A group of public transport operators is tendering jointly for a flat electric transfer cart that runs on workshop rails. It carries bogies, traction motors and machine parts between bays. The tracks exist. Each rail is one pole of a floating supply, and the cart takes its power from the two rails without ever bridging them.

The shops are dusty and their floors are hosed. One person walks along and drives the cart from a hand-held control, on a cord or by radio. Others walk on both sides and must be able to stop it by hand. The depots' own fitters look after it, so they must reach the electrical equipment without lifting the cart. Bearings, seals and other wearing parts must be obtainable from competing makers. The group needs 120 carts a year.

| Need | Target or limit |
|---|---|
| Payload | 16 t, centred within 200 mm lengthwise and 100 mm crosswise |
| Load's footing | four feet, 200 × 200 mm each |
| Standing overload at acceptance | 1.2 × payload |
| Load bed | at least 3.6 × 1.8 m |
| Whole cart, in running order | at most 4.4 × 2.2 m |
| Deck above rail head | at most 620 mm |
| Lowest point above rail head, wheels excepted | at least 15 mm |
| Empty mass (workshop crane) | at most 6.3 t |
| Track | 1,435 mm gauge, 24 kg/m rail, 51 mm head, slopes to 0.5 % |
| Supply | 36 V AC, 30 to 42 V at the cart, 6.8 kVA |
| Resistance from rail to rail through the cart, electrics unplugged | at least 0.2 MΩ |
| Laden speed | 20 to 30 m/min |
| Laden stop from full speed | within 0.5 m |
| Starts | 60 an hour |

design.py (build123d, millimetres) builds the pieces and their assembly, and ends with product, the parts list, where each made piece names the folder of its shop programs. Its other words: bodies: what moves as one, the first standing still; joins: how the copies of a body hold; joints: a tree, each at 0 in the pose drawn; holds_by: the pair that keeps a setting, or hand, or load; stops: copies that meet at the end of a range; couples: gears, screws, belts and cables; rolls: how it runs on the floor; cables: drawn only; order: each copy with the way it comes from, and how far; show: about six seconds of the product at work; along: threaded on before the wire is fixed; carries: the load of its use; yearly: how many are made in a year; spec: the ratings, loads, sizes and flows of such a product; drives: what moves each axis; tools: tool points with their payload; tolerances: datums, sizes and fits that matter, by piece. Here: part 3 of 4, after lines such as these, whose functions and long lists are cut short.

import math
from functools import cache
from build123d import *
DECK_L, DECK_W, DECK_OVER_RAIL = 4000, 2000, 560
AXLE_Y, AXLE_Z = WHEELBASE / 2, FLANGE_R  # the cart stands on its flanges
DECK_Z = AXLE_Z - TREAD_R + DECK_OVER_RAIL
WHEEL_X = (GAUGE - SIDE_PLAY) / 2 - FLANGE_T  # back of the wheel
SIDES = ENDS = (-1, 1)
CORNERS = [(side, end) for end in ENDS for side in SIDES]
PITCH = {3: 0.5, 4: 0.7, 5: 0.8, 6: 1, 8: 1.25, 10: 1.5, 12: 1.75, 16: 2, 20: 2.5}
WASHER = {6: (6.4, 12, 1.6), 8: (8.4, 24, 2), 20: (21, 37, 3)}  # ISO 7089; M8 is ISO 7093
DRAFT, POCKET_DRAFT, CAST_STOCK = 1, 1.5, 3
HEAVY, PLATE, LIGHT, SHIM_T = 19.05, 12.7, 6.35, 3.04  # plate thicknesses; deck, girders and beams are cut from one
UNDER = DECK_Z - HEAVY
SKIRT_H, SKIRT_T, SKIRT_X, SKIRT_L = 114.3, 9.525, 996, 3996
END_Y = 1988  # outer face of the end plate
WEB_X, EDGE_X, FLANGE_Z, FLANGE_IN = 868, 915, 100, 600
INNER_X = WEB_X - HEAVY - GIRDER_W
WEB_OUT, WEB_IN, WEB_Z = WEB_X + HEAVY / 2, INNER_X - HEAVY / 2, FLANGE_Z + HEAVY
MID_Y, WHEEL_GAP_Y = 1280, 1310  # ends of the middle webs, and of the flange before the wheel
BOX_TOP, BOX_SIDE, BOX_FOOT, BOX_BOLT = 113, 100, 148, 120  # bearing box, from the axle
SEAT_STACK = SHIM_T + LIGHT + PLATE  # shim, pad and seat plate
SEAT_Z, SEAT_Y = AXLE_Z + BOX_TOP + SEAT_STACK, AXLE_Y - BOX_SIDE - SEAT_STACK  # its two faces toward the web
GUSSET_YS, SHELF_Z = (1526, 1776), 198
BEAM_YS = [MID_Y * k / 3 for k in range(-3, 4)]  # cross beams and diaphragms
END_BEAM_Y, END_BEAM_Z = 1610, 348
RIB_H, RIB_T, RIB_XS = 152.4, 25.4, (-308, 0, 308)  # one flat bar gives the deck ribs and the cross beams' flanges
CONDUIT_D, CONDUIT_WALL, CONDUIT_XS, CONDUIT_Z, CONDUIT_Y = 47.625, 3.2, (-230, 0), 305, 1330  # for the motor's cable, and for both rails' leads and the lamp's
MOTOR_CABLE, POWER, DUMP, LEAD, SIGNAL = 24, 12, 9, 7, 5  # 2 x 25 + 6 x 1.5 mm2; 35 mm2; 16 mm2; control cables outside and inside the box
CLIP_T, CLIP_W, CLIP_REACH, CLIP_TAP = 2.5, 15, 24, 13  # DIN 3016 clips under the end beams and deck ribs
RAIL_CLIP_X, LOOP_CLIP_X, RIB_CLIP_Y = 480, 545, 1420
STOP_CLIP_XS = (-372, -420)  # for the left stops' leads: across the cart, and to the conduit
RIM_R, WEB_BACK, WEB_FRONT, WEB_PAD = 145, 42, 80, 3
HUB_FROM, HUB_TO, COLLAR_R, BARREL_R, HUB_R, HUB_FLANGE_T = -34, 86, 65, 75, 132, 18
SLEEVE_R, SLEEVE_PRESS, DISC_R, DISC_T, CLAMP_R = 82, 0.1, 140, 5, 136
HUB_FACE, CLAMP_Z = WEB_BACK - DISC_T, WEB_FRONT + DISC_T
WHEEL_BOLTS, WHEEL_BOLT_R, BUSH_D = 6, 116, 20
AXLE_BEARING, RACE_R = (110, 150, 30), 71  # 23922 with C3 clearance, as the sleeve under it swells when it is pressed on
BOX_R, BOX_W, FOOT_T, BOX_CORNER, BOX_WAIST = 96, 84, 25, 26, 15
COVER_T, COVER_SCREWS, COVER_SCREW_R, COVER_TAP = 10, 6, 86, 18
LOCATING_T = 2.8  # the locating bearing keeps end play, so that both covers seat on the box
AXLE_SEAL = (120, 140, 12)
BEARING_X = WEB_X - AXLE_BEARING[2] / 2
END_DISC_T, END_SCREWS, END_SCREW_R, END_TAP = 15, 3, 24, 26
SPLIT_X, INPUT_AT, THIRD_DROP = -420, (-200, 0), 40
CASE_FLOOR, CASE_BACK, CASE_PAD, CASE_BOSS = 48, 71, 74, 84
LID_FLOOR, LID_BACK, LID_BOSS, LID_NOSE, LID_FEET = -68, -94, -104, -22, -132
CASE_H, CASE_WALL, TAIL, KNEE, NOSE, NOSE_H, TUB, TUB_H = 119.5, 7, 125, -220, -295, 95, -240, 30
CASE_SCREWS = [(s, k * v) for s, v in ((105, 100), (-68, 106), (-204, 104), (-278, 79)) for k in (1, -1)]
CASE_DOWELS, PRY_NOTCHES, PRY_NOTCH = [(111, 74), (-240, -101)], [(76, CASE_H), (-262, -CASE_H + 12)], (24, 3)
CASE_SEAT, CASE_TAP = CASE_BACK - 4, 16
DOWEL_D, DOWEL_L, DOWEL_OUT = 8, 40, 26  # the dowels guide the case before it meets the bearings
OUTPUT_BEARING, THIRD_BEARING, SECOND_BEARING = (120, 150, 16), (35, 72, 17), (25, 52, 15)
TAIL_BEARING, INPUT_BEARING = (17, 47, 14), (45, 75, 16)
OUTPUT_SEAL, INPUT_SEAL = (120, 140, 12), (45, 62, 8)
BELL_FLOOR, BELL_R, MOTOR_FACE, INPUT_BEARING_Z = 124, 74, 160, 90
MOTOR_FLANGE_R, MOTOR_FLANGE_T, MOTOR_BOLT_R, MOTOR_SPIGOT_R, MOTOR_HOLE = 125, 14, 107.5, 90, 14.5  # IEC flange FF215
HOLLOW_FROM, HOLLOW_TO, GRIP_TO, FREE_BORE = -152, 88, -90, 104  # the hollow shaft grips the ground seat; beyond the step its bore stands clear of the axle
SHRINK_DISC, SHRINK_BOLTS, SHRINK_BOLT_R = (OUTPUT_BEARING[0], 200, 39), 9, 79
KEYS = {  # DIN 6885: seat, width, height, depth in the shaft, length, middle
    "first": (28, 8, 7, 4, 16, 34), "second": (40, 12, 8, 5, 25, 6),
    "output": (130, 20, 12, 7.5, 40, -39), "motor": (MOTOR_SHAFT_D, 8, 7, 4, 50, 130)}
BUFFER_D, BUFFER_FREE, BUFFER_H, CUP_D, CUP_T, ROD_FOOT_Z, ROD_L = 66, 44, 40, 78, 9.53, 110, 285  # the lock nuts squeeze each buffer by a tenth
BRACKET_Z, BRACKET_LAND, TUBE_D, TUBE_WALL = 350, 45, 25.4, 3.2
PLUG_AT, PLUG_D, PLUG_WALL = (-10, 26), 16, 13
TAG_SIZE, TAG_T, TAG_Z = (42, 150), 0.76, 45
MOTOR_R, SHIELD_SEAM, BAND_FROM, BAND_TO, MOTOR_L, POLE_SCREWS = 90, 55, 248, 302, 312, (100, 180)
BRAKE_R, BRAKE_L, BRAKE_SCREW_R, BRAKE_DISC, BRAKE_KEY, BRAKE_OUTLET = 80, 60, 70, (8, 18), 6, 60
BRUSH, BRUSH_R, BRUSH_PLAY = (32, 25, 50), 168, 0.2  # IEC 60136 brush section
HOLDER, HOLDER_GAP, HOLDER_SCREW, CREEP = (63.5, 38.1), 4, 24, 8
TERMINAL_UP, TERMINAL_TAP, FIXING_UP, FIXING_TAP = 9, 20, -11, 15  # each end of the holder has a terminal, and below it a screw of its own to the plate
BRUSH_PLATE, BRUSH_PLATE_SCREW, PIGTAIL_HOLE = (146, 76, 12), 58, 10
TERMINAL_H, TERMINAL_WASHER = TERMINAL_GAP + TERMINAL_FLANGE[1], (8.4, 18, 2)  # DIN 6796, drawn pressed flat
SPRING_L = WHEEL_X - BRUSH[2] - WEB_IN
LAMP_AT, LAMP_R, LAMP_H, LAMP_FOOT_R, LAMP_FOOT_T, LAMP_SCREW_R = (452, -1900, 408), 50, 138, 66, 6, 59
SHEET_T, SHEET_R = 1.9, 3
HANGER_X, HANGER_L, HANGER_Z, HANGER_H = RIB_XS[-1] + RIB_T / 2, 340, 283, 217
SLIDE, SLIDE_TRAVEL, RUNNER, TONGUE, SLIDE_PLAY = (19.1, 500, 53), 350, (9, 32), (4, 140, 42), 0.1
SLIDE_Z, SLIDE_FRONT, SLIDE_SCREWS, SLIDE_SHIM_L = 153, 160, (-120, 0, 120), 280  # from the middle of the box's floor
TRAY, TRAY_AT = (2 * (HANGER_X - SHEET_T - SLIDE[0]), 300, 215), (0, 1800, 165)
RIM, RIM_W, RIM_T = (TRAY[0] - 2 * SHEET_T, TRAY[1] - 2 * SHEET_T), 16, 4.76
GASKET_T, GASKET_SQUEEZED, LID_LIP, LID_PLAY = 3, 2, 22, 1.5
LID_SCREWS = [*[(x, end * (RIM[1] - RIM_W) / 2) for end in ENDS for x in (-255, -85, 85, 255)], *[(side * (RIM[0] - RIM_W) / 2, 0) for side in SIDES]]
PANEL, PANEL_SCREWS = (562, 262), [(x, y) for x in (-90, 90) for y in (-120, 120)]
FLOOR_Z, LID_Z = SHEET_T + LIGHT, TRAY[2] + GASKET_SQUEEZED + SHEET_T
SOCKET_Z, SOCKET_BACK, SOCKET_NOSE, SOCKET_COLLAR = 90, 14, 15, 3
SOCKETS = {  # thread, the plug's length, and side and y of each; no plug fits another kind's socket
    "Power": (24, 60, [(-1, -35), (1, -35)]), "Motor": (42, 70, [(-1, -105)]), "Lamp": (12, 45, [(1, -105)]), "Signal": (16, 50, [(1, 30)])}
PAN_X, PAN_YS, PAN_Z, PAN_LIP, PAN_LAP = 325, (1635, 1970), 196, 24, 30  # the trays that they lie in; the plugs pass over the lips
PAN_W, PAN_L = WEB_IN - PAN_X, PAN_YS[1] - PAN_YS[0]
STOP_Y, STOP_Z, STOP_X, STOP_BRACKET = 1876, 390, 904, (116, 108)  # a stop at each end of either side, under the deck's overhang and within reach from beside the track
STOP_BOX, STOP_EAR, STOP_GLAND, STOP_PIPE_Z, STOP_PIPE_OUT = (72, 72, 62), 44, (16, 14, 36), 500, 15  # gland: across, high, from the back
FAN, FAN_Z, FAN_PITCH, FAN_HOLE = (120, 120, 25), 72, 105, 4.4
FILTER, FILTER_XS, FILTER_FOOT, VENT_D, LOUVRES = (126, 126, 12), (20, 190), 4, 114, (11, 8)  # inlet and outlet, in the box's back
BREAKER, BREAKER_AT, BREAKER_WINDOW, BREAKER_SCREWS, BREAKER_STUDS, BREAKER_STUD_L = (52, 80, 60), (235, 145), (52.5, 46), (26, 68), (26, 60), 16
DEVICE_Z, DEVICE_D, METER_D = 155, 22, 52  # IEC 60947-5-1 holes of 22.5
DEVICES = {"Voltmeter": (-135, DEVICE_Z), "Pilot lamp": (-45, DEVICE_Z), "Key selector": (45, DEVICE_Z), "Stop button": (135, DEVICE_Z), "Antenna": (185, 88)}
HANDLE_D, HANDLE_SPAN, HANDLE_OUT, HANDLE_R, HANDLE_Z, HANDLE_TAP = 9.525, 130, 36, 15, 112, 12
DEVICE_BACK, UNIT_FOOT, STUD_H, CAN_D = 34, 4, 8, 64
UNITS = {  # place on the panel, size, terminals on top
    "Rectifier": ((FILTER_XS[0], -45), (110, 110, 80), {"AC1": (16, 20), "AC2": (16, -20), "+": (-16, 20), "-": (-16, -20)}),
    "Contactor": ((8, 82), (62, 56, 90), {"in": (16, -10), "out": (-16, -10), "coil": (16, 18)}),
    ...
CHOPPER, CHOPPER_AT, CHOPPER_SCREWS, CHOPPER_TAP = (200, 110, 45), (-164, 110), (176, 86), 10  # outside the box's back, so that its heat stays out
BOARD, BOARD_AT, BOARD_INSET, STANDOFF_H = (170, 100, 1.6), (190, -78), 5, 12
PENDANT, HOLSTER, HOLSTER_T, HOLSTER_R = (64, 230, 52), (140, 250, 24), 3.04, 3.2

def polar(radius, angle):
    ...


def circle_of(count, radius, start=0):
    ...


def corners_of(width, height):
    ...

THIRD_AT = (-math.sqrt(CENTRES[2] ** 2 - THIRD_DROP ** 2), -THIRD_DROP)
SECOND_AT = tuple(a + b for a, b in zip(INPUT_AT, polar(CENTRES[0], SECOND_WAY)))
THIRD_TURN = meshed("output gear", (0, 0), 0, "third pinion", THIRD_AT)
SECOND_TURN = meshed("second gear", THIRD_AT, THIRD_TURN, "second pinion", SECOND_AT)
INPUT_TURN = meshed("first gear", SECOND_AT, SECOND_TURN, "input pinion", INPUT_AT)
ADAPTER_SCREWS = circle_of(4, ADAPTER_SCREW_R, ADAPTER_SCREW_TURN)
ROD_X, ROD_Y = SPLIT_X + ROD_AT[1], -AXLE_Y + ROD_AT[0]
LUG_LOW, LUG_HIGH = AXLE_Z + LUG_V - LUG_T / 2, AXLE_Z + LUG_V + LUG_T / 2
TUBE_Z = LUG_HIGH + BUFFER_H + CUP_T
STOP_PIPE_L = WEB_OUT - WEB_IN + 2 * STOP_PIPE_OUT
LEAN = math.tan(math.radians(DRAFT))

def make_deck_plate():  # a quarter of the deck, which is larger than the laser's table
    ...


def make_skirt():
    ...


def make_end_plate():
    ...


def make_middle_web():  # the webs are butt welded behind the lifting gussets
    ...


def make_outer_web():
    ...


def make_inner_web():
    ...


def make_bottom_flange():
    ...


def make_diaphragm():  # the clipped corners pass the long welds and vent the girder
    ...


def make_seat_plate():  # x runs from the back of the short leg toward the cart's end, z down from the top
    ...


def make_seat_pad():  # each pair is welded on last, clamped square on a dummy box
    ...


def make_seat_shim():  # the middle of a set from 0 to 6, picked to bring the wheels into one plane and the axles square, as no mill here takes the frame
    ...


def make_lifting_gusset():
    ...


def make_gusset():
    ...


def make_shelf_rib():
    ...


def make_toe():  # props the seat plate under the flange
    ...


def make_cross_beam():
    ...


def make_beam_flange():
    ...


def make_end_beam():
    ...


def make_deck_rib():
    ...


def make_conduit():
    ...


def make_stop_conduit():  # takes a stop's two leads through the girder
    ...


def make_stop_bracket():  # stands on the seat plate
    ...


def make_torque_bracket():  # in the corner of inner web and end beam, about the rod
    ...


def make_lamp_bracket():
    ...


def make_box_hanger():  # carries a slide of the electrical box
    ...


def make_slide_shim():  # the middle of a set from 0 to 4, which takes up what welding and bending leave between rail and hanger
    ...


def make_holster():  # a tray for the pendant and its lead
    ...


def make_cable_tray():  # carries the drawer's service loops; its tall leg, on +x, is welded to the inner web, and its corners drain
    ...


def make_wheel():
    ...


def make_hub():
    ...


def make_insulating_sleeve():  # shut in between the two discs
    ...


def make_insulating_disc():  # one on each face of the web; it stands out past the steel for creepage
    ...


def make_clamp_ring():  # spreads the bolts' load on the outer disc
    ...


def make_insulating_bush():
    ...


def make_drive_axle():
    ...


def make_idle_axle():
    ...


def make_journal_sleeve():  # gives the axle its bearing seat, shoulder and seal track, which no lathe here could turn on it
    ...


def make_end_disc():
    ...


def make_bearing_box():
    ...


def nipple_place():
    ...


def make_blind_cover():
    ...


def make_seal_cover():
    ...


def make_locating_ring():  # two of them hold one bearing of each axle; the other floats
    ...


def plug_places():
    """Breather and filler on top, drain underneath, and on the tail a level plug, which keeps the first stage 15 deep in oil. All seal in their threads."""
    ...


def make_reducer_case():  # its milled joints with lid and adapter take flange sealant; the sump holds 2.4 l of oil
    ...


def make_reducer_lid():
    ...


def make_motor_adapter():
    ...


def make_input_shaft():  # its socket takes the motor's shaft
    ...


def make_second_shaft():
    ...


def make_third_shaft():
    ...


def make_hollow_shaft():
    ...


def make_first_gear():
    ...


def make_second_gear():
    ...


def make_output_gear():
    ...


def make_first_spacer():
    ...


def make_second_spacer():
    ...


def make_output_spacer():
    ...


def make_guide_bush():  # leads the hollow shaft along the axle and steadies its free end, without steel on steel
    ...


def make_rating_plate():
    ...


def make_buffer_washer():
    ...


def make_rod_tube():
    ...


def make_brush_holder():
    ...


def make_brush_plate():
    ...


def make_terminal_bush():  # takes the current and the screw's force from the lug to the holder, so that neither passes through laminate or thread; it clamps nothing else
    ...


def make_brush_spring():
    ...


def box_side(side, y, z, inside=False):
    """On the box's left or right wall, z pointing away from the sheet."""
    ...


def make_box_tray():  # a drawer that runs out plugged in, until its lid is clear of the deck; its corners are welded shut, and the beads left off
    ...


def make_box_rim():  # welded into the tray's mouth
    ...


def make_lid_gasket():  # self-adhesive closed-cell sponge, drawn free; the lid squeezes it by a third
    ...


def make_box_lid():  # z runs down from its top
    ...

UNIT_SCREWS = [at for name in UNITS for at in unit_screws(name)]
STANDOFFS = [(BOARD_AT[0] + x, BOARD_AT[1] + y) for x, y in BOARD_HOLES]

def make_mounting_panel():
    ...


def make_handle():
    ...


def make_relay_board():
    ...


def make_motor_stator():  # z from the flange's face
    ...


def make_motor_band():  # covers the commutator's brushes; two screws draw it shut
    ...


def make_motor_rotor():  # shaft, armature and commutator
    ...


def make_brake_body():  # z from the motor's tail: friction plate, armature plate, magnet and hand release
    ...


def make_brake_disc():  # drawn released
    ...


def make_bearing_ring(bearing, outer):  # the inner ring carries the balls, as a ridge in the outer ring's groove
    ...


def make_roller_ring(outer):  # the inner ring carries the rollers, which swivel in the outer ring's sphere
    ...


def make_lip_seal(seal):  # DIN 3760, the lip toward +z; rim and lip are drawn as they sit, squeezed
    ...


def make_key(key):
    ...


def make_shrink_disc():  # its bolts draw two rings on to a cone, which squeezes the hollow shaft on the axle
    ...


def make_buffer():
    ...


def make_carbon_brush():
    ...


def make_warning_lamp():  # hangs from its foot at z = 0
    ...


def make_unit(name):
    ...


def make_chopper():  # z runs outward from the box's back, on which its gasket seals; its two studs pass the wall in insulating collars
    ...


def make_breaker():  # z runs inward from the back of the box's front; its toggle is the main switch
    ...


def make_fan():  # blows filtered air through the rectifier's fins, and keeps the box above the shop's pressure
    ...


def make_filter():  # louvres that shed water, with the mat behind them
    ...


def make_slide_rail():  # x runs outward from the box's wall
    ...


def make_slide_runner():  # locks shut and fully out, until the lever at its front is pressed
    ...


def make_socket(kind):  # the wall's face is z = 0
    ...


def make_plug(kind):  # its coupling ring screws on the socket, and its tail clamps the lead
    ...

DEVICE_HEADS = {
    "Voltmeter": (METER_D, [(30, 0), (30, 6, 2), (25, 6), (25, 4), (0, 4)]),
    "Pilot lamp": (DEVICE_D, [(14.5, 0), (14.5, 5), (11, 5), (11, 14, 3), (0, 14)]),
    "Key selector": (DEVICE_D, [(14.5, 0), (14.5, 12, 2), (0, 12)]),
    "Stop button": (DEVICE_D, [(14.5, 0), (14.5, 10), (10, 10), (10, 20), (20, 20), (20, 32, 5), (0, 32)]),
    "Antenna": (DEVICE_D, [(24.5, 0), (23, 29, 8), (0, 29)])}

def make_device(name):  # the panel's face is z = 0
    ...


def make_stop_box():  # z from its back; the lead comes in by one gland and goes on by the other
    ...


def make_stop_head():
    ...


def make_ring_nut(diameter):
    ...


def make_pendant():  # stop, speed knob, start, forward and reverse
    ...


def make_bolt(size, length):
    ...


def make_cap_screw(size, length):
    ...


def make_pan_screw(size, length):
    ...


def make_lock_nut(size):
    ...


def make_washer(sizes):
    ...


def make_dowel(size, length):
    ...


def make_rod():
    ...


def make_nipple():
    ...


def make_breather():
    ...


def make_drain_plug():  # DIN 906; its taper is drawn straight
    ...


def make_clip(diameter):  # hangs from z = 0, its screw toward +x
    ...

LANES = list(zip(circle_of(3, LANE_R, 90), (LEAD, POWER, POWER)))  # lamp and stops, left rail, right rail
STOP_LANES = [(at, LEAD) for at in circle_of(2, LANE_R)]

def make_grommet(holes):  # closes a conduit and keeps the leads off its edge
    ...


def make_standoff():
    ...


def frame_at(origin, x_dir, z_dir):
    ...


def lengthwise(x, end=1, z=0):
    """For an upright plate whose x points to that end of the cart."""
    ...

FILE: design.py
def crosswise(y, side=1, x=0):
    """For an upright plate whose x points to that side."""
    return frame_at((x, y, 0), (side, 0, 0), (0, -side, 0))


def on_axle(side, end, x=WHEEL_X):
    """On an axle's line, z outward and y up."""
    return frame_at((side * x, end * AXLE_Y, AXLE_Z), (0, side, 0), (side, 0, 0))


def bearing_box(side, end):
    return frame_at((side * WEB_X, end * AXLE_Y, AXLE_Z), (0, end, 0), (end, 0, 0))


def cover_place(side, end, way):
    return on_axle(side * way, end, way * WEB_X + BOX_W / 2)


def box_bolt(side, end, k, past=0):
    """The upper (0) or the lower (1) bolt of a bearing box, so far past the foot's flat."""
    head = (Location((BOX_BOLT, BOX_TOP - FOOT_T, 0), (90, 0, 0)), Location((FOOT_T - BOX_SIDE, -BOX_BOLT, 0), (0, 90, 0)))[k]
    return bearing_box(side, end) * head * Pos(0, 0, -past)


def seat_places(thickness, under=0):
    """For a strip on each foot of each bearing box, with so much under it."""
    off = under + thickness / 2
    feet = (frame_at((BOX_BOLT, BOX_TOP + off, 0), (1, 0, 0), (0, 1, 0)), frame_at((-BOX_SIDE - off, -BOX_BOLT, 0), (0, -1, 0), (1, 0, 0)))
    return [bearing_box(*corner) * foot for corner in CORNERS for foot in feet]


def brush_place(side, end, z=0):
    return on_axle(side, end, WEB_IN) * Pos(0, BRUSH_R, z)


def on_shaft(at, z=0, turned=0):
    return REDUCER * Location((*at, z), (0, 0, turned))


def tray_wall(end, x, z, inside=False):
    """On the box's front (1) or back (-1), z pointing away from the sheet."""
    return IN_BOX * frame_at((x, end * (TRAY[1] / 2 - SHEET_T * inside), z), (1, 0, 0), (0, -end if inside else end, 0))


def socket_places(kind, inside=False):
    return [IN_BOX * box_side(side, y, SOCKET_Z, inside) for side, y in SOCKETS[kind][2]]


def conduit_ends(x):
    return [frame_at((x, end * CONDUIT_Y, CONDUIT_Z), (-end, 0, 0), (0, end, 0)) for end in ENDS]


def stop_place(side, end, out=0):
    """On a stop's bracket, z outward and y up."""
    return frame_at((side * (STOP_X + out), end * STOP_Y, STOP_Z), (0, side, 0), (side, 0, 0))

def stop_pipe(side, end, way=0):
    """The middle of a stop's conduit, or its inner (-1) or outer (1) mouth."""
    return frame_at((side * (WEB_IN + WEB_OUT + way * STOP_PIPE_L) / 2, end * STOP_Y, STOP_PIPE_Z), (0, 1, 0), (side * (way or 1), 0, 0))


def beam_clip(x, end):
    return Pos(x, end * END_BEAM_Y, END_BEAM_Z)


def rib_clip(side, end):
    return Location((side * RIB_XS[-1], end * RIB_CLIP_Y, UNDER - RIB_H), (0, 0, 90 * end))


FLIP = Rot(180, 0, 0)
REDUCER = frame_at((SPLIT_X, -AXLE_Y, AXLE_Z), (0, 1, 0), (1, 0, 0))
MOTOR = REDUCER * Pos(*INPUT_AT, MOTOR_FACE)
BRAKE = MOTOR * Pos(0, 0, MOTOR_L)
IN_BOX = Pos(*TRAY_AT)
SLIDES = [IN_BOX * Location((side * TRAY[0] / 2, 0, SLIDE_Z), (0, 90 - 90 * side, 0)) for side in SIDES]
HOLSTER_AT = (HANGER_X + LIGHT + HOLSTER[0] / 2, TRAY_AT[1], HANGER_Z)
PENDANT_AT = (HOLSTER_AT[0] - (HOLSTER[0] - PENDANT[0]) / 2 + HOLSTER_T + HOLSTER_R, TRAY_AT[1], HANGER_Z + HOLSTER_T)
CLIPS = {  # the lead's diameter, places
    "Cable clip": (MOTOR_CABLE, [beam_clip(-LOOP_CLIP_X, 1), beam_clip(CONDUIT_XS[0], -1)]), "Lead clip": (LEAD, [*[beam_clip(x, end) for end in ENDS for x in (LOOP_CLIP_X, *STOP_CLIP_XS)], *[rib_clip(0, end) for end in ENDS]]),
    "Rail clip": (POWER, [*[beam_clip(side * RAIL_CLIP_X, 1) for side in SIDES], *[rib_clip(*corner) for corner in CORNERS]])}
CLIP_SCREWS = [clip * Pos(CLIP_REACH, 0, -CLIP_T) * FLIP for _, places in CLIPS.values() for clip in places]
FILTER_SCREWS = [[tray_wall(-1, x, FAN_Z) * Pos(*at, FILTER_FOOT) for at in corners_of(FAN_PITCH, FAN_PITCH)] for x in FILTER_XS]
BOX_GRIP = FOOT_T + SEAT_STACK
ROD_NUT_Z = LUG_LOW - BUFFER_H - CUP_T
WHEEL_HOLES = [(side, end, at) for side, end in CORNERS for at in circle_of(WHEEL_BOLTS, WHEEL_BOLT_R)]
TERMINALS, FIXINGS, BRUSH_HOLES = [[brush_place(*corner, -BRUSH_PLATE[2]) * Pos(k * x, up) * FLIP for corner in CORNERS for k in SIDES]
                                   for x, up in ((HOLDER_SCREW, TERMINAL_UP), (HOLDER_SCREW, FIXING_UP), (BRUSH_PLATE_SCREW, 0))]
OUTPUT_ZS, THIRD_ZS, SECOND_ZS = [(LID_FLOOR - bearing[2], CASE_FLOOR) for bearing in (OUTPUT_BEARING, THIRD_BEARING, SECOND_BEARING)]


def each(piece, places):
    return [place * piece for place in places]


if __name__ == "__main__":
    assembly = Compound(children=[
        *each(make_deck_plate(), [Pos(side * DECK_W / 4, end * DECK_L / 4, DECK_Z - HEAVY / 2) for side, end in CORNERS]),  # Deck plate
        *each(make_skirt(), [lengthwise(side * (SKIRT_X - SKIRT_T / 2), z=UNDER - SKIRT_H / 2) for side in SIDES]),  # Skirt
        *each(make_end_plate(), [crosswise(end * (END_Y - PLATE / 2)) for end in ENDS]),  # End plate
        *each(make_middle_web(), [lengthwise(side * x) for x in (WEB_X, INNER_X) for side in SIDES]),  # Middle web
        *each(make_outer_web(), [lengthwise(side * WEB_X, end) for side, end in CORNERS]),  # Outer web
        *each(make_inner_web(), [lengthwise(side * INNER_X, end) for side, end in CORNERS]),  # Inner web
        *each(make_bottom_flange(), [Location((0, 0, FLANGE_Z + HEAVY / 2), (0, 0, -90 * side)) for side in SIDES]),  # Bottom flange
        *each(make_diaphragm(), [crosswise(y, x=side * (WEB_X + INNER_X) / 2) for side in SIDES for y in BEAM_YS]),  # Diaphragm
        *each(make_seat_plate(), [frame_at((side * WEB_X, end * SEAT_Y, SEAT_Z), (0, end, 0), (0, 0, -1)) for side, end in CORNERS]),  # Seat plate
        *each(make_seat_pad(), seat_places(LIGHT, SHIM_T)),  # Seat pad
        *each(make_lifting_gusset(), [crosswise(end * MID_Y, side) for side, end in CORNERS]),  # Lifting gusset
        *each(make_gusset(), [crosswise(end * y, side) for side, end in CORNERS for y in GUSSET_YS]),  # Gusset
        *each(make_shelf_rib(), [Pos(side * (EDGE_X + WEB_OUT) / 2, end * (SEAT_Y + MID_Y + PLATE / 2) / 2, SHELF_Z) for side, end in CORNERS]),  # Shelf rib
        *each(make_toe(), [lengthwise(side * WEB_X, end) for side, end in CORNERS]),  # Toe
        *each(make_cross_beam(), [crosswise(y) for y in BEAM_YS]),  # Cross beam
        *each(make_beam_flange(), [Pos(0, y, WEB_Z + RIB_T / 2) for y in BEAM_YS]),  # Beam flange
        *each(make_end_beam(), [crosswise(end * END_BEAM_Y) for end in ENDS]),  # End beam
        *each(make_deck_rib(), [lengthwise(x, z=UNDER - RIB_H / 2) for x in RIB_XS]),  # Deck rib
        *each(make_conduit(), [Location((x, 0, CONDUIT_Z), (90, 0, 0)) for x in CONDUIT_XS]),  # Conduit
        Pos(ROD_X, ROD_Y, BRACKET_Z + HEAVY / 2) * make_torque_bracket(),  # Torque bracket-1
        Pos(*LAMP_AT) * Pos(0, 0, LIGHT / 2) * make_lamp_bracket(),  # Lamp bracket-1
        *each(make_box_hanger(), [IN_BOX * lengthwise(side * (HANGER_X + LIGHT / 2), z=SLIDE_Z) for side in SIDES]),  # Box hanger
        Pos(*HOLSTER_AT) * make_holster(),  # Holster-1
        *each(make_cable_tray(), [Location((side * (PAN_X + PAN_W / 2), sum(PAN_YS) / 2, PAN_Z), (0, 0, 90 - 90 * side)) for side in SIDES]),  # Cable tray
        *each(make_stop_conduit(), [stop_pipe(*corner) for corner in CORNERS]),  # Stop conduit
        *each(make_stop_bracket(), [stop_place(*corner, -LIGHT / 2) for corner in CORNERS]),  # Stop bracket

        on_axle(1, -1, 0) * make_drive_axle(),  # Drive axle-1
        on_axle(1, 1, 0) * make_idle_axle(),  # Idle axle-1
        *each(make_wheel(), [on_axle(*corner) for corner in CORNERS]),  # Wheel
        *each(make_hub(), [on_axle(*corner) for corner in CORNERS]),  # Hub
        *each(make_insulating_sleeve(), [on_axle(*corner) for corner in CORNERS]),  # Insulating sleeve
        *each(make_insulating_disc(), [on_axle(*corner) * Pos(0, 0, z + DISC_T / 2) for corner in CORNERS for z in (HUB_FACE, WEB_FRONT)]),  # Insulating disc
        *each(make_clamp_ring(), [on_axle(*corner) * Pos(0, 0, CLAMP_Z + LIGHT / 2) for corner in CORNERS]),  # Clamp ring
        *each(make_insulating_bush(), [on_axle(side, end) * Pos(*at) for side, end, at in WHEEL_HOLES]),  # Insulating bush
        *each(make_bolt(12, 90), [on_axle(side, end) * Pos(*at, HUB_FACE - HUB_FLANGE_T) * FLIP for side, end, at in WHEEL_HOLES]),  # Wheel bolt
        *each(make_lock_nut(12), [on_axle(side, end) * Pos(*at, CLAMP_Z + LIGHT) for side, end, at in WHEEL_HOLES]),  # Wheel nut
        *each(make_journal_sleeve(), [on_axle(*corner) for corner in CORNERS]),  # Journal sleeve
        *each(make_roller_ring(False), [on_axle(*corner, BEARING_X) for corner in CORNERS]),  # Axle bearing inner
        *each(make_roller_ring(True), [on_axle(*corner, BEARING_X) for corner in CORNERS]),  # Axle bearing outer
        *each(make_end_disc(), [on_axle(*corner, BEARING_X + AXLE_BEARING[2]) for corner in CORNERS]),  # End disc
        *each(make_bolt(10, 35), [on_axle(*corner, BEARING_X + AXLE_BEARING[2] + END_DISC_T) * Pos(*at) for corner in CORNERS for at in circle_of(END_SCREWS, END_SCREW_R, -90)]),  # End screw
        *each(make_bearing_box(), [bearing_box(*corner) for corner in CORNERS]),  # Bearing box
        *each(make_blind_cover(), [cover_place(*corner, 1) for corner in CORNERS]),  # Blind cover
        *each(make_seal_cover(), [cover_place(*corner, -1) for corner in CORNERS]),  # Seal cover
        *each(make_lip_seal(AXLE_SEAL), [cover_place(*corner, -1) * Pos(0, 0, COVER_T - 5) * FLIP for corner in CORNERS]),  # Axle seal
        *each(make_locating_ring(), [on_axle(-1, end, x) for end in ENDS for x in (BEARING_X - LOCATING_T, BEARING_X + AXLE_BEARING[2])]),  # Locating ring
        *each(make_bolt(8, 25), [cover_place(*corner, way) * Pos(*at, COVER_T) for corner in CORNERS for way in SIDES for at in circle_of(COVER_SCREWS, COVER_SCREW_R)]),  # Cover screw
        *each(make_nipple(), [bearing_box(*corner) * nipple_place() for corner in CORNERS]),  # Grease nipple
        *each(make_seat_shim(), seat_places(SHIM_T)),  # Seat shim
        *each(make_washer(WASHER[20]), [box_bolt(*corner, k) for corner in CORNERS for k in (0, 1)]),  # Foot washer
        *each(make_bolt(20, 90), [box_bolt(*corner, k, -WASHER[20][2]) for corner in CORNERS for k in (0, 1)]),  # Box bolt
        *each(make_washer(WASHER[20]), [box_bolt(*corner, 0, BOX_GRIP) * FLIP for corner in CORNERS]),  # Box washer
        *each(make_lock_nut(20), [box_bolt(*corner, k, BOX_GRIP + washer) * FLIP for corner in CORNERS for k, washer in enumerate((WASHER[20][2], 0))]),  # Box nut

        REDUCER * make_reducer_case(),  # Reducer case-1
        REDUCER * make_reducer_lid(),  # Reducer lid-1
        on_shaft(INPUT_AT) * make_motor_adapter(),  # Motor adapter-1
        REDUCER * make_hollow_shaft(),  # Hollow shaft-1
        REDUCER * make_guide_bush(),  # Guide bush-1
        REDUCER * make_output_gear(),  # Output gear-1
        REDUCER * make_key("output"),  # Output key-1
        REDUCER * make_output_spacer(),  # Output spacer-1
        REDUCER * Pos(0, 0, HOLLOW_FROM + 1) * make_shrink_disc(),  # Shrink disc-1
        on_shaft(THIRD_AT, turned=THIRD_TURN) * make_third_shaft(),  # Third shaft-1
        on_shaft(THIRD_AT, turned=THIRD_TURN) * make_second_gear(),  # Second gear-1
        on_shaft(THIRD_AT, turned=THIRD_TURN) * make_key("second"),  # Second key-1
        on_shaft(THIRD_AT) * make_second_spacer(),  # Second spacer-1
        on_shaft(SECOND_AT, turned=SECOND_TURN) * make_second_shaft(),  # Second shaft-1
        on_shaft(SECOND_AT, turned=SECOND_TURN) * make_first_gear(),  # First gear-1
        on_shaft(SECOND_AT, turned=SECOND_TURN) * make_key("first"),  # First key-1
        on_shaft(SECOND_AT) * make_first_spacer(),  # First spacer-1
        on_shaft(INPUT_AT, turned=INPUT_TURN) * make_input_shaft(),  # Input shaft-1
        *each(make_bearing_ring(OUTPUT_BEARING, False), [on_shaft((0, 0), z) for z in OUTPUT_ZS]),  # Output bearing inner
        *each(make_bearing_ring(OUTPUT_BEARING, True), [on_shaft((0, 0), z) for z in OUTPUT_ZS]),  # Output bearing outer
        *each(make_bearing_ring(THIRD_BEARING, False), [on_shaft(THIRD_AT, z) for z in THIRD_ZS]),  # Third bearing inner
        *each(make_bearing_ring(THIRD_BEARING, True), [on_shaft(THIRD_AT, z) for z in THIRD_ZS]),  # Third bearing outer
        *each(make_bearing_ring(SECOND_BEARING, False), [on_shaft(SECOND_AT, z) for z in SECOND_ZS]),  # Second bearing inner
        *each(make_bearing_ring(SECOND_BEARING, True), [on_shaft(SECOND_AT, z) for z in SECOND_ZS]),  # Second bearing outer
        on_shaft(INPUT_AT, LID_FLOOR - TAIL_BEARING[2]) * make_bearing_ring(TAIL_BEARING, False),  # Tail bearing inner-1
        on_shaft(INPUT_AT, LID_FLOOR - TAIL_BEARING[2]) * make_bearing_ring(TAIL_BEARING, True),  # Tail bearing outer-1
        on_shaft(INPUT_AT, INPUT_BEARING_Z) * make_bearing_ring(INPUT_BEARING, False),  # Input bearing inner-1
        on_shaft(INPUT_AT, INPUT_BEARING_Z) * make_bearing_ring(INPUT_BEARING, True),  # Input bearing outer-1
        *each(make_lip_seal(OUTPUT_SEAL), [on_shaft((0, 0), LID_BOSS + 1), on_shaft((0, 0), CASE_BOSS - 1) * FLIP]),  # Output seal
        on_shaft(INPUT_AT, BELL_FLOOR - 1) * FLIP * make_lip_seal(INPUT_SEAL),  # Input seal-1
        *each(make_dowel(DOWEL_D, DOWEL_L), [on_shaft(at, DOWEL_OUT - DOWEL_L) for at in CASE_DOWELS]),  # Case dowel
        *each(make_cap_screw(10, 80), [on_shaft(at, CASE_SEAT) for at in CASE_SCREWS]),  # Case screw
        *each(make_cap_screw(8, 60), [on_shaft(INPUT_AT, BELL_FLOOR) * Pos(*at) for at in ADAPTER_SCREWS]),  # Adapter screw
        REDUCER * plug_places()[0] * make_breather(),  # Breather-1
        *each(make_drain_plug(), [REDUCER * place for place in plug_places()[1:]]),  # Drain plug
        REDUCER * Location((NOSE + TAG_Z * LEAN, 0, TAG_Z), (0, DRAFT - 90, 0)) * Pos(0, 0, TAG_T / 2) * make_rating_plate(),  # Rating plate-1
        MOTOR * make_motor_stator(),  # Motor stator-1
        MOTOR * make_motor_band(),  # Motor band-1
        MOTOR * Rot(0, 0, INPUT_TURN) * make_motor_rotor(),  # Motor rotor-1
        *each(make_bolt(12, 45), [MOTOR * Pos(*at, MOTOR_FLANGE_T) for at in circle_of(4, MOTOR_BOLT_R, 45)]),  # Motor bolt
        *each(make_lock_nut(12), [MOTOR * Pos(*at, -MOTOR_FLANGE_T) * FLIP for at in circle_of(4, MOTOR_BOLT_R, 45)]),  # Motor nut
        BRAKE * make_brake_body(),  # Brake body-1
        BRAKE * Rot(0, 0, INPUT_TURN) * make_brake_disc(),  # Brake disc-1
        *each(make_cap_screw(6, 70), [BRAKE * Pos(*at, BRAKE_L) for at in circle_of(3, BRAKE_SCREW_R, 90)]),  # Brake screw
        *each(make_buffer(), [Pos(ROD_X, ROD_Y, z) for z in (LUG_LOW - BUFFER_H, LUG_HIGH)]),  # Buffer
        *each(make_buffer_washer(), [Pos(ROD_X, ROD_Y, z + CUP_T / 2) for z in (ROD_NUT_Z, LUG_HIGH + BUFFER_H)]),  # Buffer washer
        Pos(ROD_X, ROD_Y, TUBE_Z) * make_rod_tube(),  # Rod tube-1
        Pos(ROD_X, ROD_Y, ROD_FOOT_Z + ROD_L) * make_rod(),  # Torque rod-1
        *each(make_lock_nut(16), [Pos(ROD_X, ROD_Y, BRACKET_Z + HEAVY), Pos(ROD_X, ROD_Y, ROD_NUT_Z) * FLIP]),  # Rod nut

        *each(make_brush_holder(), [brush_place(*corner) for corner in CORNERS]),  # Brush holder
        *each(make_brush_plate(), [brush_place(*corner, -BRUSH_PLATE[2] / 2) for corner in CORNERS]),  # Brush plate
        *each(make_brush_spring(), [brush_place(*corner) for corner in CORNERS]),  # Brush spring
        *each(make_carbon_brush(), [brush_place(*corner, SPRING_L) for corner in CORNERS]),  # Carbon brush
        *each(make_washer(WASHER[6]), FIXINGS),  # Holder washer
        *each(make_cap_screw(6, 25), [place * Pos(0, 0, WASHER[6][2]) for place in FIXINGS]),  # Holder screw
        *each(make_terminal_bush(), TERMINALS),  # Terminal bush
        *each(make_washer(TERMINAL_WASHER), [place * Pos(0, 0, TERMINAL_H) for place in TERMINALS]),  # Terminal washer
        *each(make_bolt(8, 35), [place * Pos(0, 0, TERMINAL_H + TERMINAL_WASHER[2]) for place in TERMINALS]),  # Terminal screw
        *each(make_washer(WASHER[8]), BRUSH_HOLES),  # Brush washer
        *each(make_bolt(8, 30), [place * Pos(0, 0, WASHER[8][2]) for place in BRUSH_HOLES]),  # Brush screw
        *each(make_grommet([((0, 0), MOTOR_CABLE)]), conduit_ends(CONDUIT_XS[0])),  # Motor bush
        *each(make_grommet(LANES), conduit_ends(CONDUIT_XS[1])),  # Conduit bush
        *each(make_clip(MOTOR_CABLE), CLIPS["Cable clip"][1]),  # Cable clip
        *each(make_clip(LEAD), CLIPS["Lead clip"][1]),  # Lead clip
        *each(make_clip(POWER), CLIPS["Rail clip"][1]),  # Rail clip
        *each(make_bolt(6, 12), CLIP_SCREWS),  # Clip screw
        Pos(*LAMP_AT) * make_warning_lamp(),  # Warning lamp-1
        *each(make_pan_screw(5, 12), [Pos(*LAMP_AT) * Pos(*at, -LAMP_FOOT_T) * FLIP for at in circle_of(3, LAMP_SCREW_R, 90)]),  # Lamp screw
        *each(make_grommet(STOP_LANES), [stop_pipe(*corner, way) for way in SIDES for corner in CORNERS]),  # Stop bush
        *each(make_stop_box(), [stop_place(*corner) for corner in CORNERS]),  # Stop station
        *each(make_stop_head(), [stop_place(*corner, STOP_BOX[2]) for corner in CORNERS]),  # Stop head
        *each(make_pan_screw(5, 10), [stop_place(*corner, UNIT_FOOT) * Pos(k * STOP_EAR, 0) for corner in CORNERS for k in SIDES]),  # Station screw
        IN_BOX * make_box_tray(),  # Box tray-1
        IN_BOX * Pos(0, 0, TRAY[2] - RIM_T / 2) * make_box_rim(),  # Box rim-1
        IN_BOX * Pos(0, 0, TRAY[2] + GASKET_T / 2) * make_lid_gasket(),  # Lid gasket-1
        IN_BOX * Pos(0, 0, LID_Z) * FLIP * make_box_lid(),  # Box lid-1
        *each(make_pan_screw(5, 10), [IN_BOX * Pos(*at, LID_Z) for at in LID_SCREWS]),  # Lid screw
        *each(make_slide_rail(), SLIDES),  # Slide rail
        *each(make_slide_runner(), SLIDES),  # Slide runner
        *each(make_pan_screw(6, 8), [IN_BOX * box_side(side, y, SLIDE_Z, True) for side in SIDES for y in SLIDE_SCREWS]),  # Slide screw
        *each(make_slide_shim(), [IN_BOX * lengthwise(side * (HANGER_X - SHEET_T / 2), z=SLIDE_Z) for side in SIDES]),  # Slide shim
        *each(make_bolt(6, 16), [IN_BOX * Location((side * (HANGER_X + LIGHT), y, SLIDE_Z), (0, 90 * side, 0)) for side in SIDES for y in SLIDE_SCREWS]),  # Hanger bolt
        IN_BOX * Pos(0, 0, SHEET_T + LIGHT / 2) * make_mounting_panel(),  # Mounting panel-1
        *each(make_pan_screw(6, 8), [IN_BOX * Pos(*at) * FLIP for at in PANEL_SCREWS]),  # Panel screw
        IN_BOX * Pos(*UNITS["Rectifier"][0], FLOOR_Z) * make_unit("Rectifier"),  # Rectifier-1
        IN_BOX * Pos(*UNITS["Capacitor"][0], FLOOR_Z) * make_unit("Capacitor"),  # Capacitor-1
        IN_BOX * Pos(*UNITS["Fuse"][0], FLOOR_Z) * make_unit("Fuse"),  # Fuse-1
        IN_BOX * Pos(*UNITS["Contactor"][0], FLOOR_Z) * make_unit("Contactor"),  # Contactor-1
        IN_BOX * Pos(*UNITS["Controller"][0], FLOOR_Z) * make_unit("Controller"),  # Controller-1
        IN_BOX * Pos(*UNITS["Control fuse"][0], FLOOR_Z) * make_unit("Control fuse"),  # Control fuse-1
        IN_BOX * Pos(*UNITS["Converter"][0], FLOOR_Z) * make_unit("Converter"),  # Converter-1
        IN_BOX * Pos(*UNITS["Receiver"][0], FLOOR_Z) * make_unit("Receiver"),  # Receiver-1
        *each(make_pan_screw(5, 10), [IN_BOX * Pos(*at, FLOOR_Z + UNIT_FOOT) for at in UNIT_SCREWS]),  # Unit screw
        *each(make_standoff(), [IN_BOX * Pos(*at, FLOOR_Z) for at in STANDOFFS]),  # Standoff
        IN_BOX * Pos(*BOARD_AT, FLOOR_Z + STANDOFF_H) * make_relay_board(),  # Relay board-1
        *each(make_pan_screw(3, 6), [IN_BOX * Pos(*at, FLOOR_Z + STANDOFF_H + BOARD[2]) for at in STANDOFFS]),  # Board screw
        tray_wall(1, *DEVICES["Voltmeter"]) * make_device("Voltmeter"),  # Voltmeter-1
        tray_wall(1, *DEVICES["Pilot lamp"]) * make_device("Pilot lamp"),  # Pilot lamp-1
        tray_wall(1, *DEVICES["Key selector"]) * make_device("Key selector"),  # Key selector-1
        tray_wall(1, *DEVICES["Stop button"]) * make_device("Stop button"),  # Stop button-1
        tray_wall(1, *DEVICES["Antenna"]) * make_device("Antenna"),  # Antenna-1
        tray_wall(1, *DEVICES["Voltmeter"], True) * make_ring_nut(METER_D),  # Meter ring-1
        *each(make_ring_nut(DEVICE_D), [tray_wall(1, *at, True) for name, at in DEVICES.items() if name != "Voltmeter"]),  # Device ring
        tray_wall(1, *BREAKER_AT, True) * make_breaker(),  # Breaker-1
        *each(make_pan_screw(3, 6), [tray_wall(1, *BREAKER_AT) * Pos(*at) for at in corners_of(*BREAKER_SCREWS)]),  # Breaker screw
        tray_wall(-1, *CHOPPER_AT) * make_chopper(),  # Brake chopper-1
        *each(make_pan_screw(5, 10), [tray_wall(-1, *CHOPPER_AT, True) * Pos(*at) for at in corners_of(*CHOPPER_SCREWS)]),  # Chopper screw
        tray_wall(-1, FILTER_XS[0], FAN_Z, True) * make_fan(),  # Fan-1
        *each(make_filter(), [tray_wall(-1, x, FAN_Z) for x in FILTER_XS]),  # Filter
        *each(make_pan_screw(5.5, 16), FILTER_SCREWS[0]),  # Fan screw
        *each(make_pan_screw(5.5, 16), FILTER_SCREWS[1]),  # Filter screw
        tray_wall(1, 0, HANDLE_Z) * make_handle(),  # Handle-1
        *each(make_pan_screw(5, 10), [tray_wall(1, side * HANDLE_SPAN / 2, HANDLE_Z, True) for side in SIDES]),  # Handle screw
        *each(make_socket("Power"), socket_places("Power")),  # Power socket
        *each(make_ring_nut(SOCKETS["Power"][0]), socket_places("Power", True)),  # Power ring
        *each(make_plug("Power"), socket_places("Power")),  # Power plug
        *each(make_socket("Motor"), socket_places("Motor")),  # Motor socket
        *each(make_ring_nut(SOCKETS["Motor"][0]), socket_places("Motor", True)),  # Motor ring
        *each(make_plug("Motor"), socket_places("Motor")),  # Motor plug
        *each(make_socket("Lamp"), socket_places("Lamp")),  # Lamp socket
        *each(make_ring_nut(SOCKETS["Lamp"][0]), socket_places("Lamp", True)),  # Lamp ring
        *each(make_plug("Lamp"), socket_places("Lamp")),  # Lamp plug
        *each(make_socket("Signal"), socket_places("Signal")),  # Signal socket
        *each(make_ring_nut(SOCKETS["Signal"][0]), socket_places("Signal", True)),  # Signal ring
        *each(make_plug("Signal"), socket_places("Signal")),  # Signal plug
        Pos(*PENDANT_AT) * make_pendant(),  # Pendant-1
    ])


# ================================================================ the product
def named(piece, *numbers):
    return [f"{piece}-{n}" for n in numbers]


def batch(piece, count, group=1):
    """The copies of one corner, side or set, where each has so many."""
    return named(piece, *range((group - 1) * count + 1, group * count + 1))


def made(name, material, finish, **more):
    return {name: {"folder": name.lower().replace(" ", "_"), "material": material, "finish": finish, **more}}


def thread(male, size, pitch, start, stop):
    return {"male": male, "d": size, "pitch": pitch, "from": list(start), "to": list(stop)}


def bearing_pair(name, bought, grams, inner=0.3):
    return {f"{name} bearing {ring}": {"bought": bought, "finish": "steel", "material": "bearing steel 100Cr6", "grams": grams * share} for ring, share in (("inner", inner), ("outer", 1 - inner))}


def unit(bought, finish, grams, **more):
    return {"bought": bought, "finish": finish, "grams": grams, **more}


YELLOW, BLUE, RED, BLACK, GREY, LAMINATE = "#f4c20d paint", "#1b8be6 paint", "#8e1418 paint", "#17171a paint", "#d9dadc paint", "#7a1614 plastic"

MILD, GEAR_STEEL, PHENOLIC = "mild steel S235", "case-hardening steel 16MnCr5", "phenolic laminate"
FRAME_PIECES = ["Deck plate", "Skirt", "End plate", "Middle web", "Outer web", "Inner web", "Bottom flange", "Diaphragm", "Seat plate", "Seat pad", "Lifting gusset", "Gusset",
                "Shelf rib", "Toe", "Cross beam", "Beam flange", "End beam", "Deck rib", "Conduit", "Stop conduit", "Stop bracket", "Torque bracket", "Lamp bracket", "Box hanger", "Holster", "Cable tray"]
MADE = [*[(name, "steel S355" if name == "Inner web" else MILD, YELLOW) for name in FRAME_PIECES],
        *[(name, "alloy steel 42CrMo4", BLACK) for name in ("Drive axle", "Idle axle")], ("Hub", "cast steel", RED), ("Clamp ring", MILD, RED),
        *[(name, PHENOLIC, LAMINATE) for name in ("Insulating sleeve", "Insulating disc", "Insulating bush", "Brush plate")],
        *[(name, "steel C45", "steel") for name in ("End disc", "Locating ring", "Hollow shaft", "First spacer", "Second spacer", "Output spacer")], ("Journal sleeve", "steel C45", "blackened steel"),
        ("Seat shim", MILD, "blackened steel"), ("Slide shim", "steel DC01", "zinc steel"), ("Terminal bush", "brass C360", "brass"), ("Guide bush", "phosphor bronze", "bronze"),
        ("Box rim", MILD, GREY), ("Lid gasket", "foam", "black rubber"),
        *[(name, "ductile iron", BLACK) for name in ("Bearing box", "Blind cover", "Seal cover")],
        *[(name, "cast iron", BLUE) for name in ("Reducer case", "Reducer lid", "Motor adapter")],
        *[(name, GEAR_STEEL, "steel") for name in ("Input shaft", "Second shaft", "Third shaft", "First gear", "Second gear", "Output gear")],
        ("Rating plate", "stainless steel 304", "stainless steel"), ("Buffer washer", MILD, "zinc steel"), ("Rod tube", MILD, "zinc steel"),
        ("Brush holder", "brass C360", "brass"), ("Brush spring", "stainless steel 304", "stainless steel"), ("Box tray", "steel DC01", GREY), ("Box lid", "steel DC01", GREY),
        ("Mounting panel", "aluminium 5052-H32", "aluminium"), ("Handle", "stainless steel 304", "stainless steel"), ("Relay board", "FR4", "green plastic")]
MOTOR_NAME = "separately excited DC motor 36 V 2.2 kW 76 A 1500 rpm with thermal switch, flange FF215"
BRAKE_NAME = "spring-applied disc brake 25 N m, 24 V 30 W"
STATION_NAME = "emergency stop button 24 V 6 A, normally closed, in an IP66 case with two cable glands and through terminals"
SLIDE_NAME = f"locking ball-bearing drawer slide {SLIDE[1]} long, {SLIDE_TRAVEL} travel, 100 kg a pair"
CONNECTORS = {"Power": "IP67 single-pole 60 V 200 A", "Motor": "IP67 keyed 2 + 6 pole 125 V 150 A", "Lamp": "IP67 keyed 4-pole 60 V 4 A", "Signal": "IP67 keyed 8-pole 60 V 5 A"}
# Hexagon nuts lock themselves; screws in tapped holes go in with threadlocker.
STANDARD = {"Wheel bolt": "ISO4017 M12x90", "End screw": "ISO4017 M10x35", "Case dowel": "ISO2338 8x40",
            "Case screw": "ISO4762 M10x80", "Adapter screw": "ISO4762 M8x60", "Brake screw": "ISO4762 M6x70", "Brush screw": "ISO4017 M8x30", "Lamp screw": "ISO7045 M5x12",
            "Holder washer": "ISO7089 M6", "Holder screw": "ISO4762 M6x25", "Chopper screw": "ISO7045 M5x10", "Station screw": "ISO7045 M5x10",
            "Terminal screw": "ISO4017 M8x35", "Lid screw": "ISO7045 M5x10", "Hanger bolt": "ISO4017 M6x16", "Slide screw": "ISO7045 M6x8", "Panel screw": "ISO7045 M6x8", "Unit screw": "ISO7045 M5x10",
            "Board screw": "ISO7045 M3x6", "Handle screw": "ISO7045 M5x10", "Breaker screw": "ISO7045 M3x6", "Fan screw": "TAPPING 5.5x16", "Filter screw": "TAPPING 5.5x16", "Clip screw": "ISO4017 M6x12"}
PAINTED = {"Wheel nut": ("ISO7040 M12", RED), "Cover screw": ("ISO4017 M8x25", BLACK), "Box bolt": ("ISO4017 M20x90", BLACK), "Foot washer": ("ISO7089 M20", BLACK),
           "Box washer": ("ISO7089 M20", YELLOW), "Box nut": ("ISO7040 M20", YELLOW), "Motor bolt": ("ISO4017 M12x45", "blackened steel"), "Motor nut": ("ISO7040 M12", "blackened steel"),
           "Torque rod": (f"ROD M16x{ROD_L}", "blackened steel"), "Rod nut": ("ISO7040 M16", "blackened steel")}
pieces = {
    **{name: entry for row in MADE for name, entry in made(*row).items()},
    **made("Wheel", "alloy steel 42CrMo4", "steel", inside=RED),
    **{name: {"bought": bought} for name, bought in STANDARD.items()},
    **{name: {"bought": bought, "finish": finish} for name, (bought, finish) in PAINTED.items()},
    **bearing_pair("Axle", "spherical roller bearing 23922 C3 W33", 1500, 0.65), **bearing_pair("Output", "ball bearing 61824", 520), **bearing_pair("Third", "ball bearing 6207", 290),
    **bearing_pair("Second", "BEARING 6205", 130), **bearing_pair("Tail", "ball bearing 6303", 115), **bearing_pair("Input", "ball bearing 6009", 245),
    **{name: unit("shaft seal DIN 3760 {}x{}x{}".format(*size), "black rubber", grams, material="rubber NBR")
       for name, size, grams in (("Axle seal", AXLE_SEAL, 70), ("Output seal", OUTPUT_SEAL, 70), ("Input seal", INPUT_SEAL, 18))},
    **{f"{key.title()} key": unit("parallel key DIN 6885 A {1}x{2}x{4}".format(*KEYS[key]), "steel", grams, material="steel C45") for key, grams in (("first", 6), ("second", 17), ("output", 67))},
    "Shrink disc": unit("shrink disc {}x{}, 7 kN m".format(*SHRINK_DISC), "blackened steel", 6300, material="alloy steel 42CrMo4"),
    "Grease nipple": unit("grease nipple DIN 71412 M6", BLACK, 3, material="steel C45", threads=[thread(True, 6, 1, (0, 0, 0), (0, 0, -5))]),
    "Breather": unit("breather plug M16x1.5", "brass", 45, material="brass C360", threads=[thread(True, PLUG_D, 1.5, (0, 0, 0), (0, 0, -12))]),
    "Drain plug": unit("taper drain plug DIN 906 M16x1.5", "zinc steel", 14, material="steel C45", threads=[thread(True, PLUG_D, 1.5, (0, 0, 0), (0, 0, -10))]),
    "Motor stator": unit(MOTOR_NAME, "#3b4180 paint", 35000, threads=[thread(False, 6, PITCH[6], (*at, MOTOR_L), (*at, MOTOR_L - 14)) for at in circle_of(3, BRAKE_SCREW_R, 90)]),
    "Motor band": unit(MOTOR_NAME, "zinc steel", 400), "Motor rotor": unit(MOTOR_NAME, "steel", 16000),
    "Brake body": unit(BRAKE_NAME, "zinc steel", 4600), "Brake disc": unit(BRAKE_NAME, "blackened steel", 500),
    "Buffer": unit(f"polyurethane torque-arm buffer, {BUFFER_D} across, {BUFFER_FREE} high when free", "#b9a24e plastic", 150, material="TPU"),  # cast polyurethane, drawn squeezed
    "Carbon brush": unit("copper-graphite brush 32x25x50 with pigtail, 150 A", "#38343a plastic", 160, material="graphite"),
    "Brush washer": unit("large washer ISO 7093 M8", "zinc steel", 6, material=MILD), "Terminal washer": unit("conical spring washer DIN 6796 M8", "zinc steel", 3, material="spring steel"),
    **{name: unit(f"push-in rubber conduit grommet for {what}", "black rubber", 22, material="rubber NBR") for name, what in (("Conduit bush", "three cables"), ("Motor bush", "one cable"), ("Stop bush", "two cables"))},
    "Stop station": unit(STATION_NAME, "#f2b705 plastic", 170), "Stop head": unit(STATION_NAME, "red plastic", 30),
    "Warning lamp": unit("sound and light beacon 24 V 5 W", "#c8141e plastic", 450),
    **{name: unit(f"cushioned cable clip DIN 3016 {size}x{CLIP_W}", "zinc steel", 6 + size // 2, material=MILD) for name, (size, _) in CLIPS.items()},
    **{name: unit(SLIDE_NAME, "zinc steel", grams, material="steel DC01", threads=[thread(False, 6, PITCH[6], (start, y, 0), (stop, y, 0)) for y in SLIDE_SCREWS])
       for name, grams, start, stop in (("Slide rail", 950, SLIDE[0], RUNNER[0] + SLIDE_PLAY), ("Slide runner", 550, 0, RUNNER[0]))},
    "Breaker": unit("two-pole panel circuit breaker 125 A with sealing boot", "black plastic", 450, threads=[thread(False, 3, PITCH[3], (*at, 0), (*at, 6)) for at in corners_of(*BREAKER_SCREWS)]),
    "Fan": unit("fan 120x120x25 24 V 5 W", "black plastic", 190, material="PBT-GF30"), "Filter": unit("IP54 vent louvre with filter mat for a 120 fan", "#c9cbcd plastic", 70, material="ABS"),
    "Rectifier": unit("bridge rectifier 200 A 200 V on its heat sink", "aluminium", 1500),
    "Contactor": unit("DC contactor 200 A with 10 ohm precharge resistor, coil 24 V 8 W", "black plastic", 750),
    "Capacitor": unit("capacitor bank 6 x 33000 uF 80 V, 120 A ripple, with bus bars and bleeder", "#1d2f6e plastic", 3200), "Fuse": unit("slow fuse 100 A 80 V in its holder", "black plastic", 150),
    "Controller": unit("four-quadrant controller for separately excited DC motors 36-48 V (70 V at most) 200 A, with current limit, ramps, start delay, return-to-neutral check, and brake and contactor outputs", "#26282c paint", 1900),
    "Brake chopper": unit("braking chopper 62 V 100 A with its 0.68 ohm dump resistor, 200 W, 10 kJ a pulse, in a finned IP54 case", "aluminium", 1500,
                          threads=[thread(False, 5, PITCH[5], (*at, 0), (*at, CHOPPER_TAP)) for at in corners_of(*CHOPPER_SCREWS)]),
    "Control fuse": unit("two-pole fuse holder with 6 A fuses", "white plastic", 110),
    "Converter": unit("power supply 24-48 V AC to 24 V DC 5 A", "aluminium", 350), "Receiver": unit("433 MHz radio remote control: receiver 24 V 2 W with safety stop relay, and hand-held transmitter with hold-to-run keys, speed knob, start key and stop button", "#f08a1c plastic", 400),
    **{name: unit(bought, finish, grams, threads=[thread(True, DEVICE_HEADS[name][0], 1, (0, 0, 0), (0, 0, -12))]) for name, bought, finish, grams in (
        ("Voltmeter", "panel voltmeter 50 V AC", "black plastic", 90), ("Pilot lamp", "pilot lamp 24 V 0.5 W", "red plastic", 25),
        ("Key selector", "three-position key selector switch 24 V 6 A", "black plastic", 45), ("Stop button", "emergency stop button 24 V 6 A, normally closed", "red plastic", 60),
        ("Antenna", "puck antenna 433 MHz, M22 stud", "black plastic", 120))},
    **{f"{name} ring": unit(f"ring nut M{size}x1", "black plastic", 4, material="PA6", threads=[thread(False, size, 1, (0, 0, 0), (0, 0, 6))])
       for name, size in (("Meter", METER_D), ("Device", DEVICE_D), *[(kind, size) for kind, (size, *_) in SOCKETS.items()])},
    **{f"{kind} socket": unit(f"{CONNECTORS[kind]} panel socket M{size}", "black plastic", 2 * size, threads=[thread(True, size, 1, (0, 0, 0), (0, 0, -SOCKET_BACK)), thread(True, size, 1, (0, 0, SOCKET_COLLAR), (0, 0, SOCKET_NOSE))])
       for kind, (size, *_) in SOCKETS.items()},
    **{f"{kind} plug": unit(f"{CONNECTORS[kind]} cable plug M{size}", "black plastic", 3 * size, threads=[thread(False, size, 1, (0, 0, SOCKET_COLLAR), (0, 0, SOCKET_NOSE + 1))]) for kind, (size, *_) in SOCKETS.items()},
    "Standoff": unit("hexagon spacer M3x12, male-female", "brass", 2, material="brass C360",
                     threads=[thread(True, 3, PITCH[3], (0, 0, 0), (0, 0, -5)), thread(False, 3, PITCH[3], (0, 0, STANDOFF_H), (0, 0, STANDOFF_H - 7))]),
    "Pendant": unit("hold-to-run pendant with speed knob, start key and stop button, 24 V", "#f2b705 plastic", 600)}


def turning_with_wheel(n):
    return [*[f"{piece}-{n}" for piece in ("Wheel", "Hub", "Insulating sleeve", "Clamp ring", "Journal sleeve", "Axle bearing inner", "End disc")], *batch("Insulating disc", 2, n), *batch("End screw", END_SCREWS, n),
            *[copy for piece in ("Insulating bush", "Wheel bolt", "Wheel nut") for copy in batch(piece, WHEEL_BOLTS, n)]]


bodies = {
    "frame": ["Deck plate-1"],
    "drive axle": ["Drive axle-1", *turning_with_wheel(1), *turning_with_wheel(2), "Hollow shaft-1", "Guide bush-1", "Output gear-1", "Output key-1", "Output spacer-1", "Shrink disc-1", *batch("Output bearing inner", 2)],
    "idle axle": ["Idle axle-1", *turning_with_wheel(3), *turning_with_wheel(4)],
    "third shaft": ["Third shaft-1", "Second gear-1", "Second key-1", "Second spacer-1", *batch("Third bearing inner", 2)],
    "second shaft": ["Second shaft-1", "First gear-1", "First key-1", "First spacer-1", *batch("Second bearing inner", 2)],
    "motor": ["Input shaft-1", "Motor rotor-1", "Brake disc-1", "Tail bearing inner-1", "Input bearing inner-1"]}

# Welds are MAG fillets. The deck's quarters, and the lengths of each web, meet in groove welds, ground flush; their hand-ground bevels and the beads are left off
welds = [("Deck plate-1", "Deck plate-2"), ("Deck plate-3", "Deck plate-4"), ("Deck plate-1", "Deck plate-3"), ("Deck plate-2", "Deck plate-4"),
         ("Torque bracket-1", "Inner web-1"), ("Torque bracket-1", "End beam-1"), ("Lamp bracket-1", "End plate-1"),
         ("Box hanger-1", "Deck rib-1"), ("Box hanger-2", "Deck rib-3"), ("Holster-1", "Box hanger-2"), ("Box rim-1", "Box tray-1"),
         ("Deck rib-1", "Deck plate-1"), ("Deck rib-1", "Deck plate-3"), ("Deck rib-2", "Deck plate-1"), ("Deck rib-2", "Deck plate-4"), ("Deck rib-3", "Deck plate-2"), ("Deck rib-3", "Deck plate-4")]
for k, y in enumerate(BEAM_YS, 1):
    welds += [(f"Cross beam-{k}", other) for other in (f"Beam flange-{k}", *batch("Deck plate", 2, 1 + (y > 0)), *batch("Middle web", 2, 2), *batch("Deck rib", 3))]
    welds += [(f"Beam flange-{k}", web) for web in batch("Middle web", 2, 2)]
for k in (1, 2):
    welds += [(diaphragm, other) for diaphragm in batch("Diaphragm", len(BEAM_YS), k) for other in (f"Bottom flange-{k}", f"Middle web-{k}")]
    welds += [(f"Middle web-{n}", f"Bottom flange-{k}") for n in (k, k + 2)]
    welds += [(rib, other) for rib in batch("Deck rib", 3) for other in (f"End plate-{k}", f"End beam-{k}")]
    welds += [(f"Cable tray-{k}", f"Inner web-{k + 2}")]
    welds += [(f"Conduit-{k}", beam) for beam in named("Cross beam", 1, len(BEAM_YS))]
presses = [("Guide bush-1", "Hollow shaft-1"), ("Output gear-1", "Hollow shaft-1"), ("Second gear-1", "Third shaft-1"), ("First gear-1", "Second shaft-1"),
           ("Tail bearing inner-1", "Input shaft-1"), ("Input bearing inner-1", "Input shaft-1"),
           ("Input seal-1", "Motor adapter-1"), *[(dowel, "Reducer lid-1") for dowel in batch("Case dowel", 2)],
           *[(bush, f"Conduit-{k}") for k, name in enumerate(("Motor bush", "Conduit bush"), 1) for bush in batch(name, 2)],
           *[(bush, f"Stop conduit-{k}") for k in (1, 2, 3, 4) for bush in named("Stop bush", k, k + 4)]]
for k, half in ((1, "Reducer lid-1"), (2, "Reducer case-1")):
    presses += [(f"Output seal-{k}", half), *[(f"{name} bearing inner-{k}", f"{shaft} shaft-1") for name, shaft in (("Output", "Hollow"), ("Third", "Third"), ("Second", "Second"))]]
for n, (side, end) in enumerate(CORNERS, 1):
    k, e, shaft = 1 + (side > 0), 1 + (end > 0), "Idle axle-1" if end > 0 else "Drive axle-1"
    welds += [(f"Outer web-{n}", other) for other in (f"Middle web-{k}", f"Bottom flange-{k}", f"Seat plate-{n}", f"Lifting gusset-{n}", f"Shelf rib-{n}", f"End plate-{e}", *batch("Gusset", 2, n))]
    welds += [(f"Inner web-{n}", other) for other in (f"Middle web-{k + 2}", f"Deck plate-{n}", f"End beam-{e}", f"End plate-{e}")]
    welds += [(f"Seat plate-{n}", other) for other in (f"Bottom flange-{k}", f"Toe-{n}", f"Shelf rib-{n}", *batch("Seat pad", 2, n), *batch("Gusset", 2, n))]
    welds += [(f"Deck plate-{n}", other) for other in (f"Middle web-{k}", f"Middle web-{k + 2}", f"Outer web-{n}", f"Lifting gusset-{n}", f"End beam-{e}", f"End plate-{e}", f"Skirt-{k}", *batch("Gusset", 2, n))]
    welds += [(f"Stop conduit-{n}", f"Inner web-{n}"), (f"Stop conduit-{n}", f"Outer web-{n}"), (f"Stop bracket-{n}", f"Seat plate-{n}")]
    welds += [(f"Toe-{n}", f"Bottom flange-{k}"), (f"Lifting gusset-{n}", f"Bottom flange-{k}"), (f"Skirt-{k}", f"Lifting gusset-{n}"), (f"Skirt-{k}", f"End plate-{e}"), *[(f"Skirt-{k}", gusset) for gusset in batch("Gusset", 2, n)]]
    presses += [(f"Hub-{n}", shaft), (f"Insulating sleeve-{n}", f"Hub-{n}"), (f"Insulating sleeve-{n}", f"Wheel-{n}"),
                (f"Journal sleeve-{n}", shaft), (f"Axle bearing inner-{n}", f"Journal sleeve-{n}"), (f"Axle seal-{n}", f"Seal cover-{n}")]


def put(copies, way=None, travel=0):
    return {"put": [copies] if isinstance(copies, str) else copies, **({"from": list(way), "travel": travel} if way else {})}


def group(name, *steps):
    return {"group": name, "steps": list(steps)}


UP, DOWN, LEFT, RIGHT, FRONT, REAR = (0, 0, 1), (0, 0, -1), (-1, 0, 0), (1, 0, 0), (0, -1, 0), (0, 1, 0)


def radial(angle):
    return (0, *polar(1, angle))
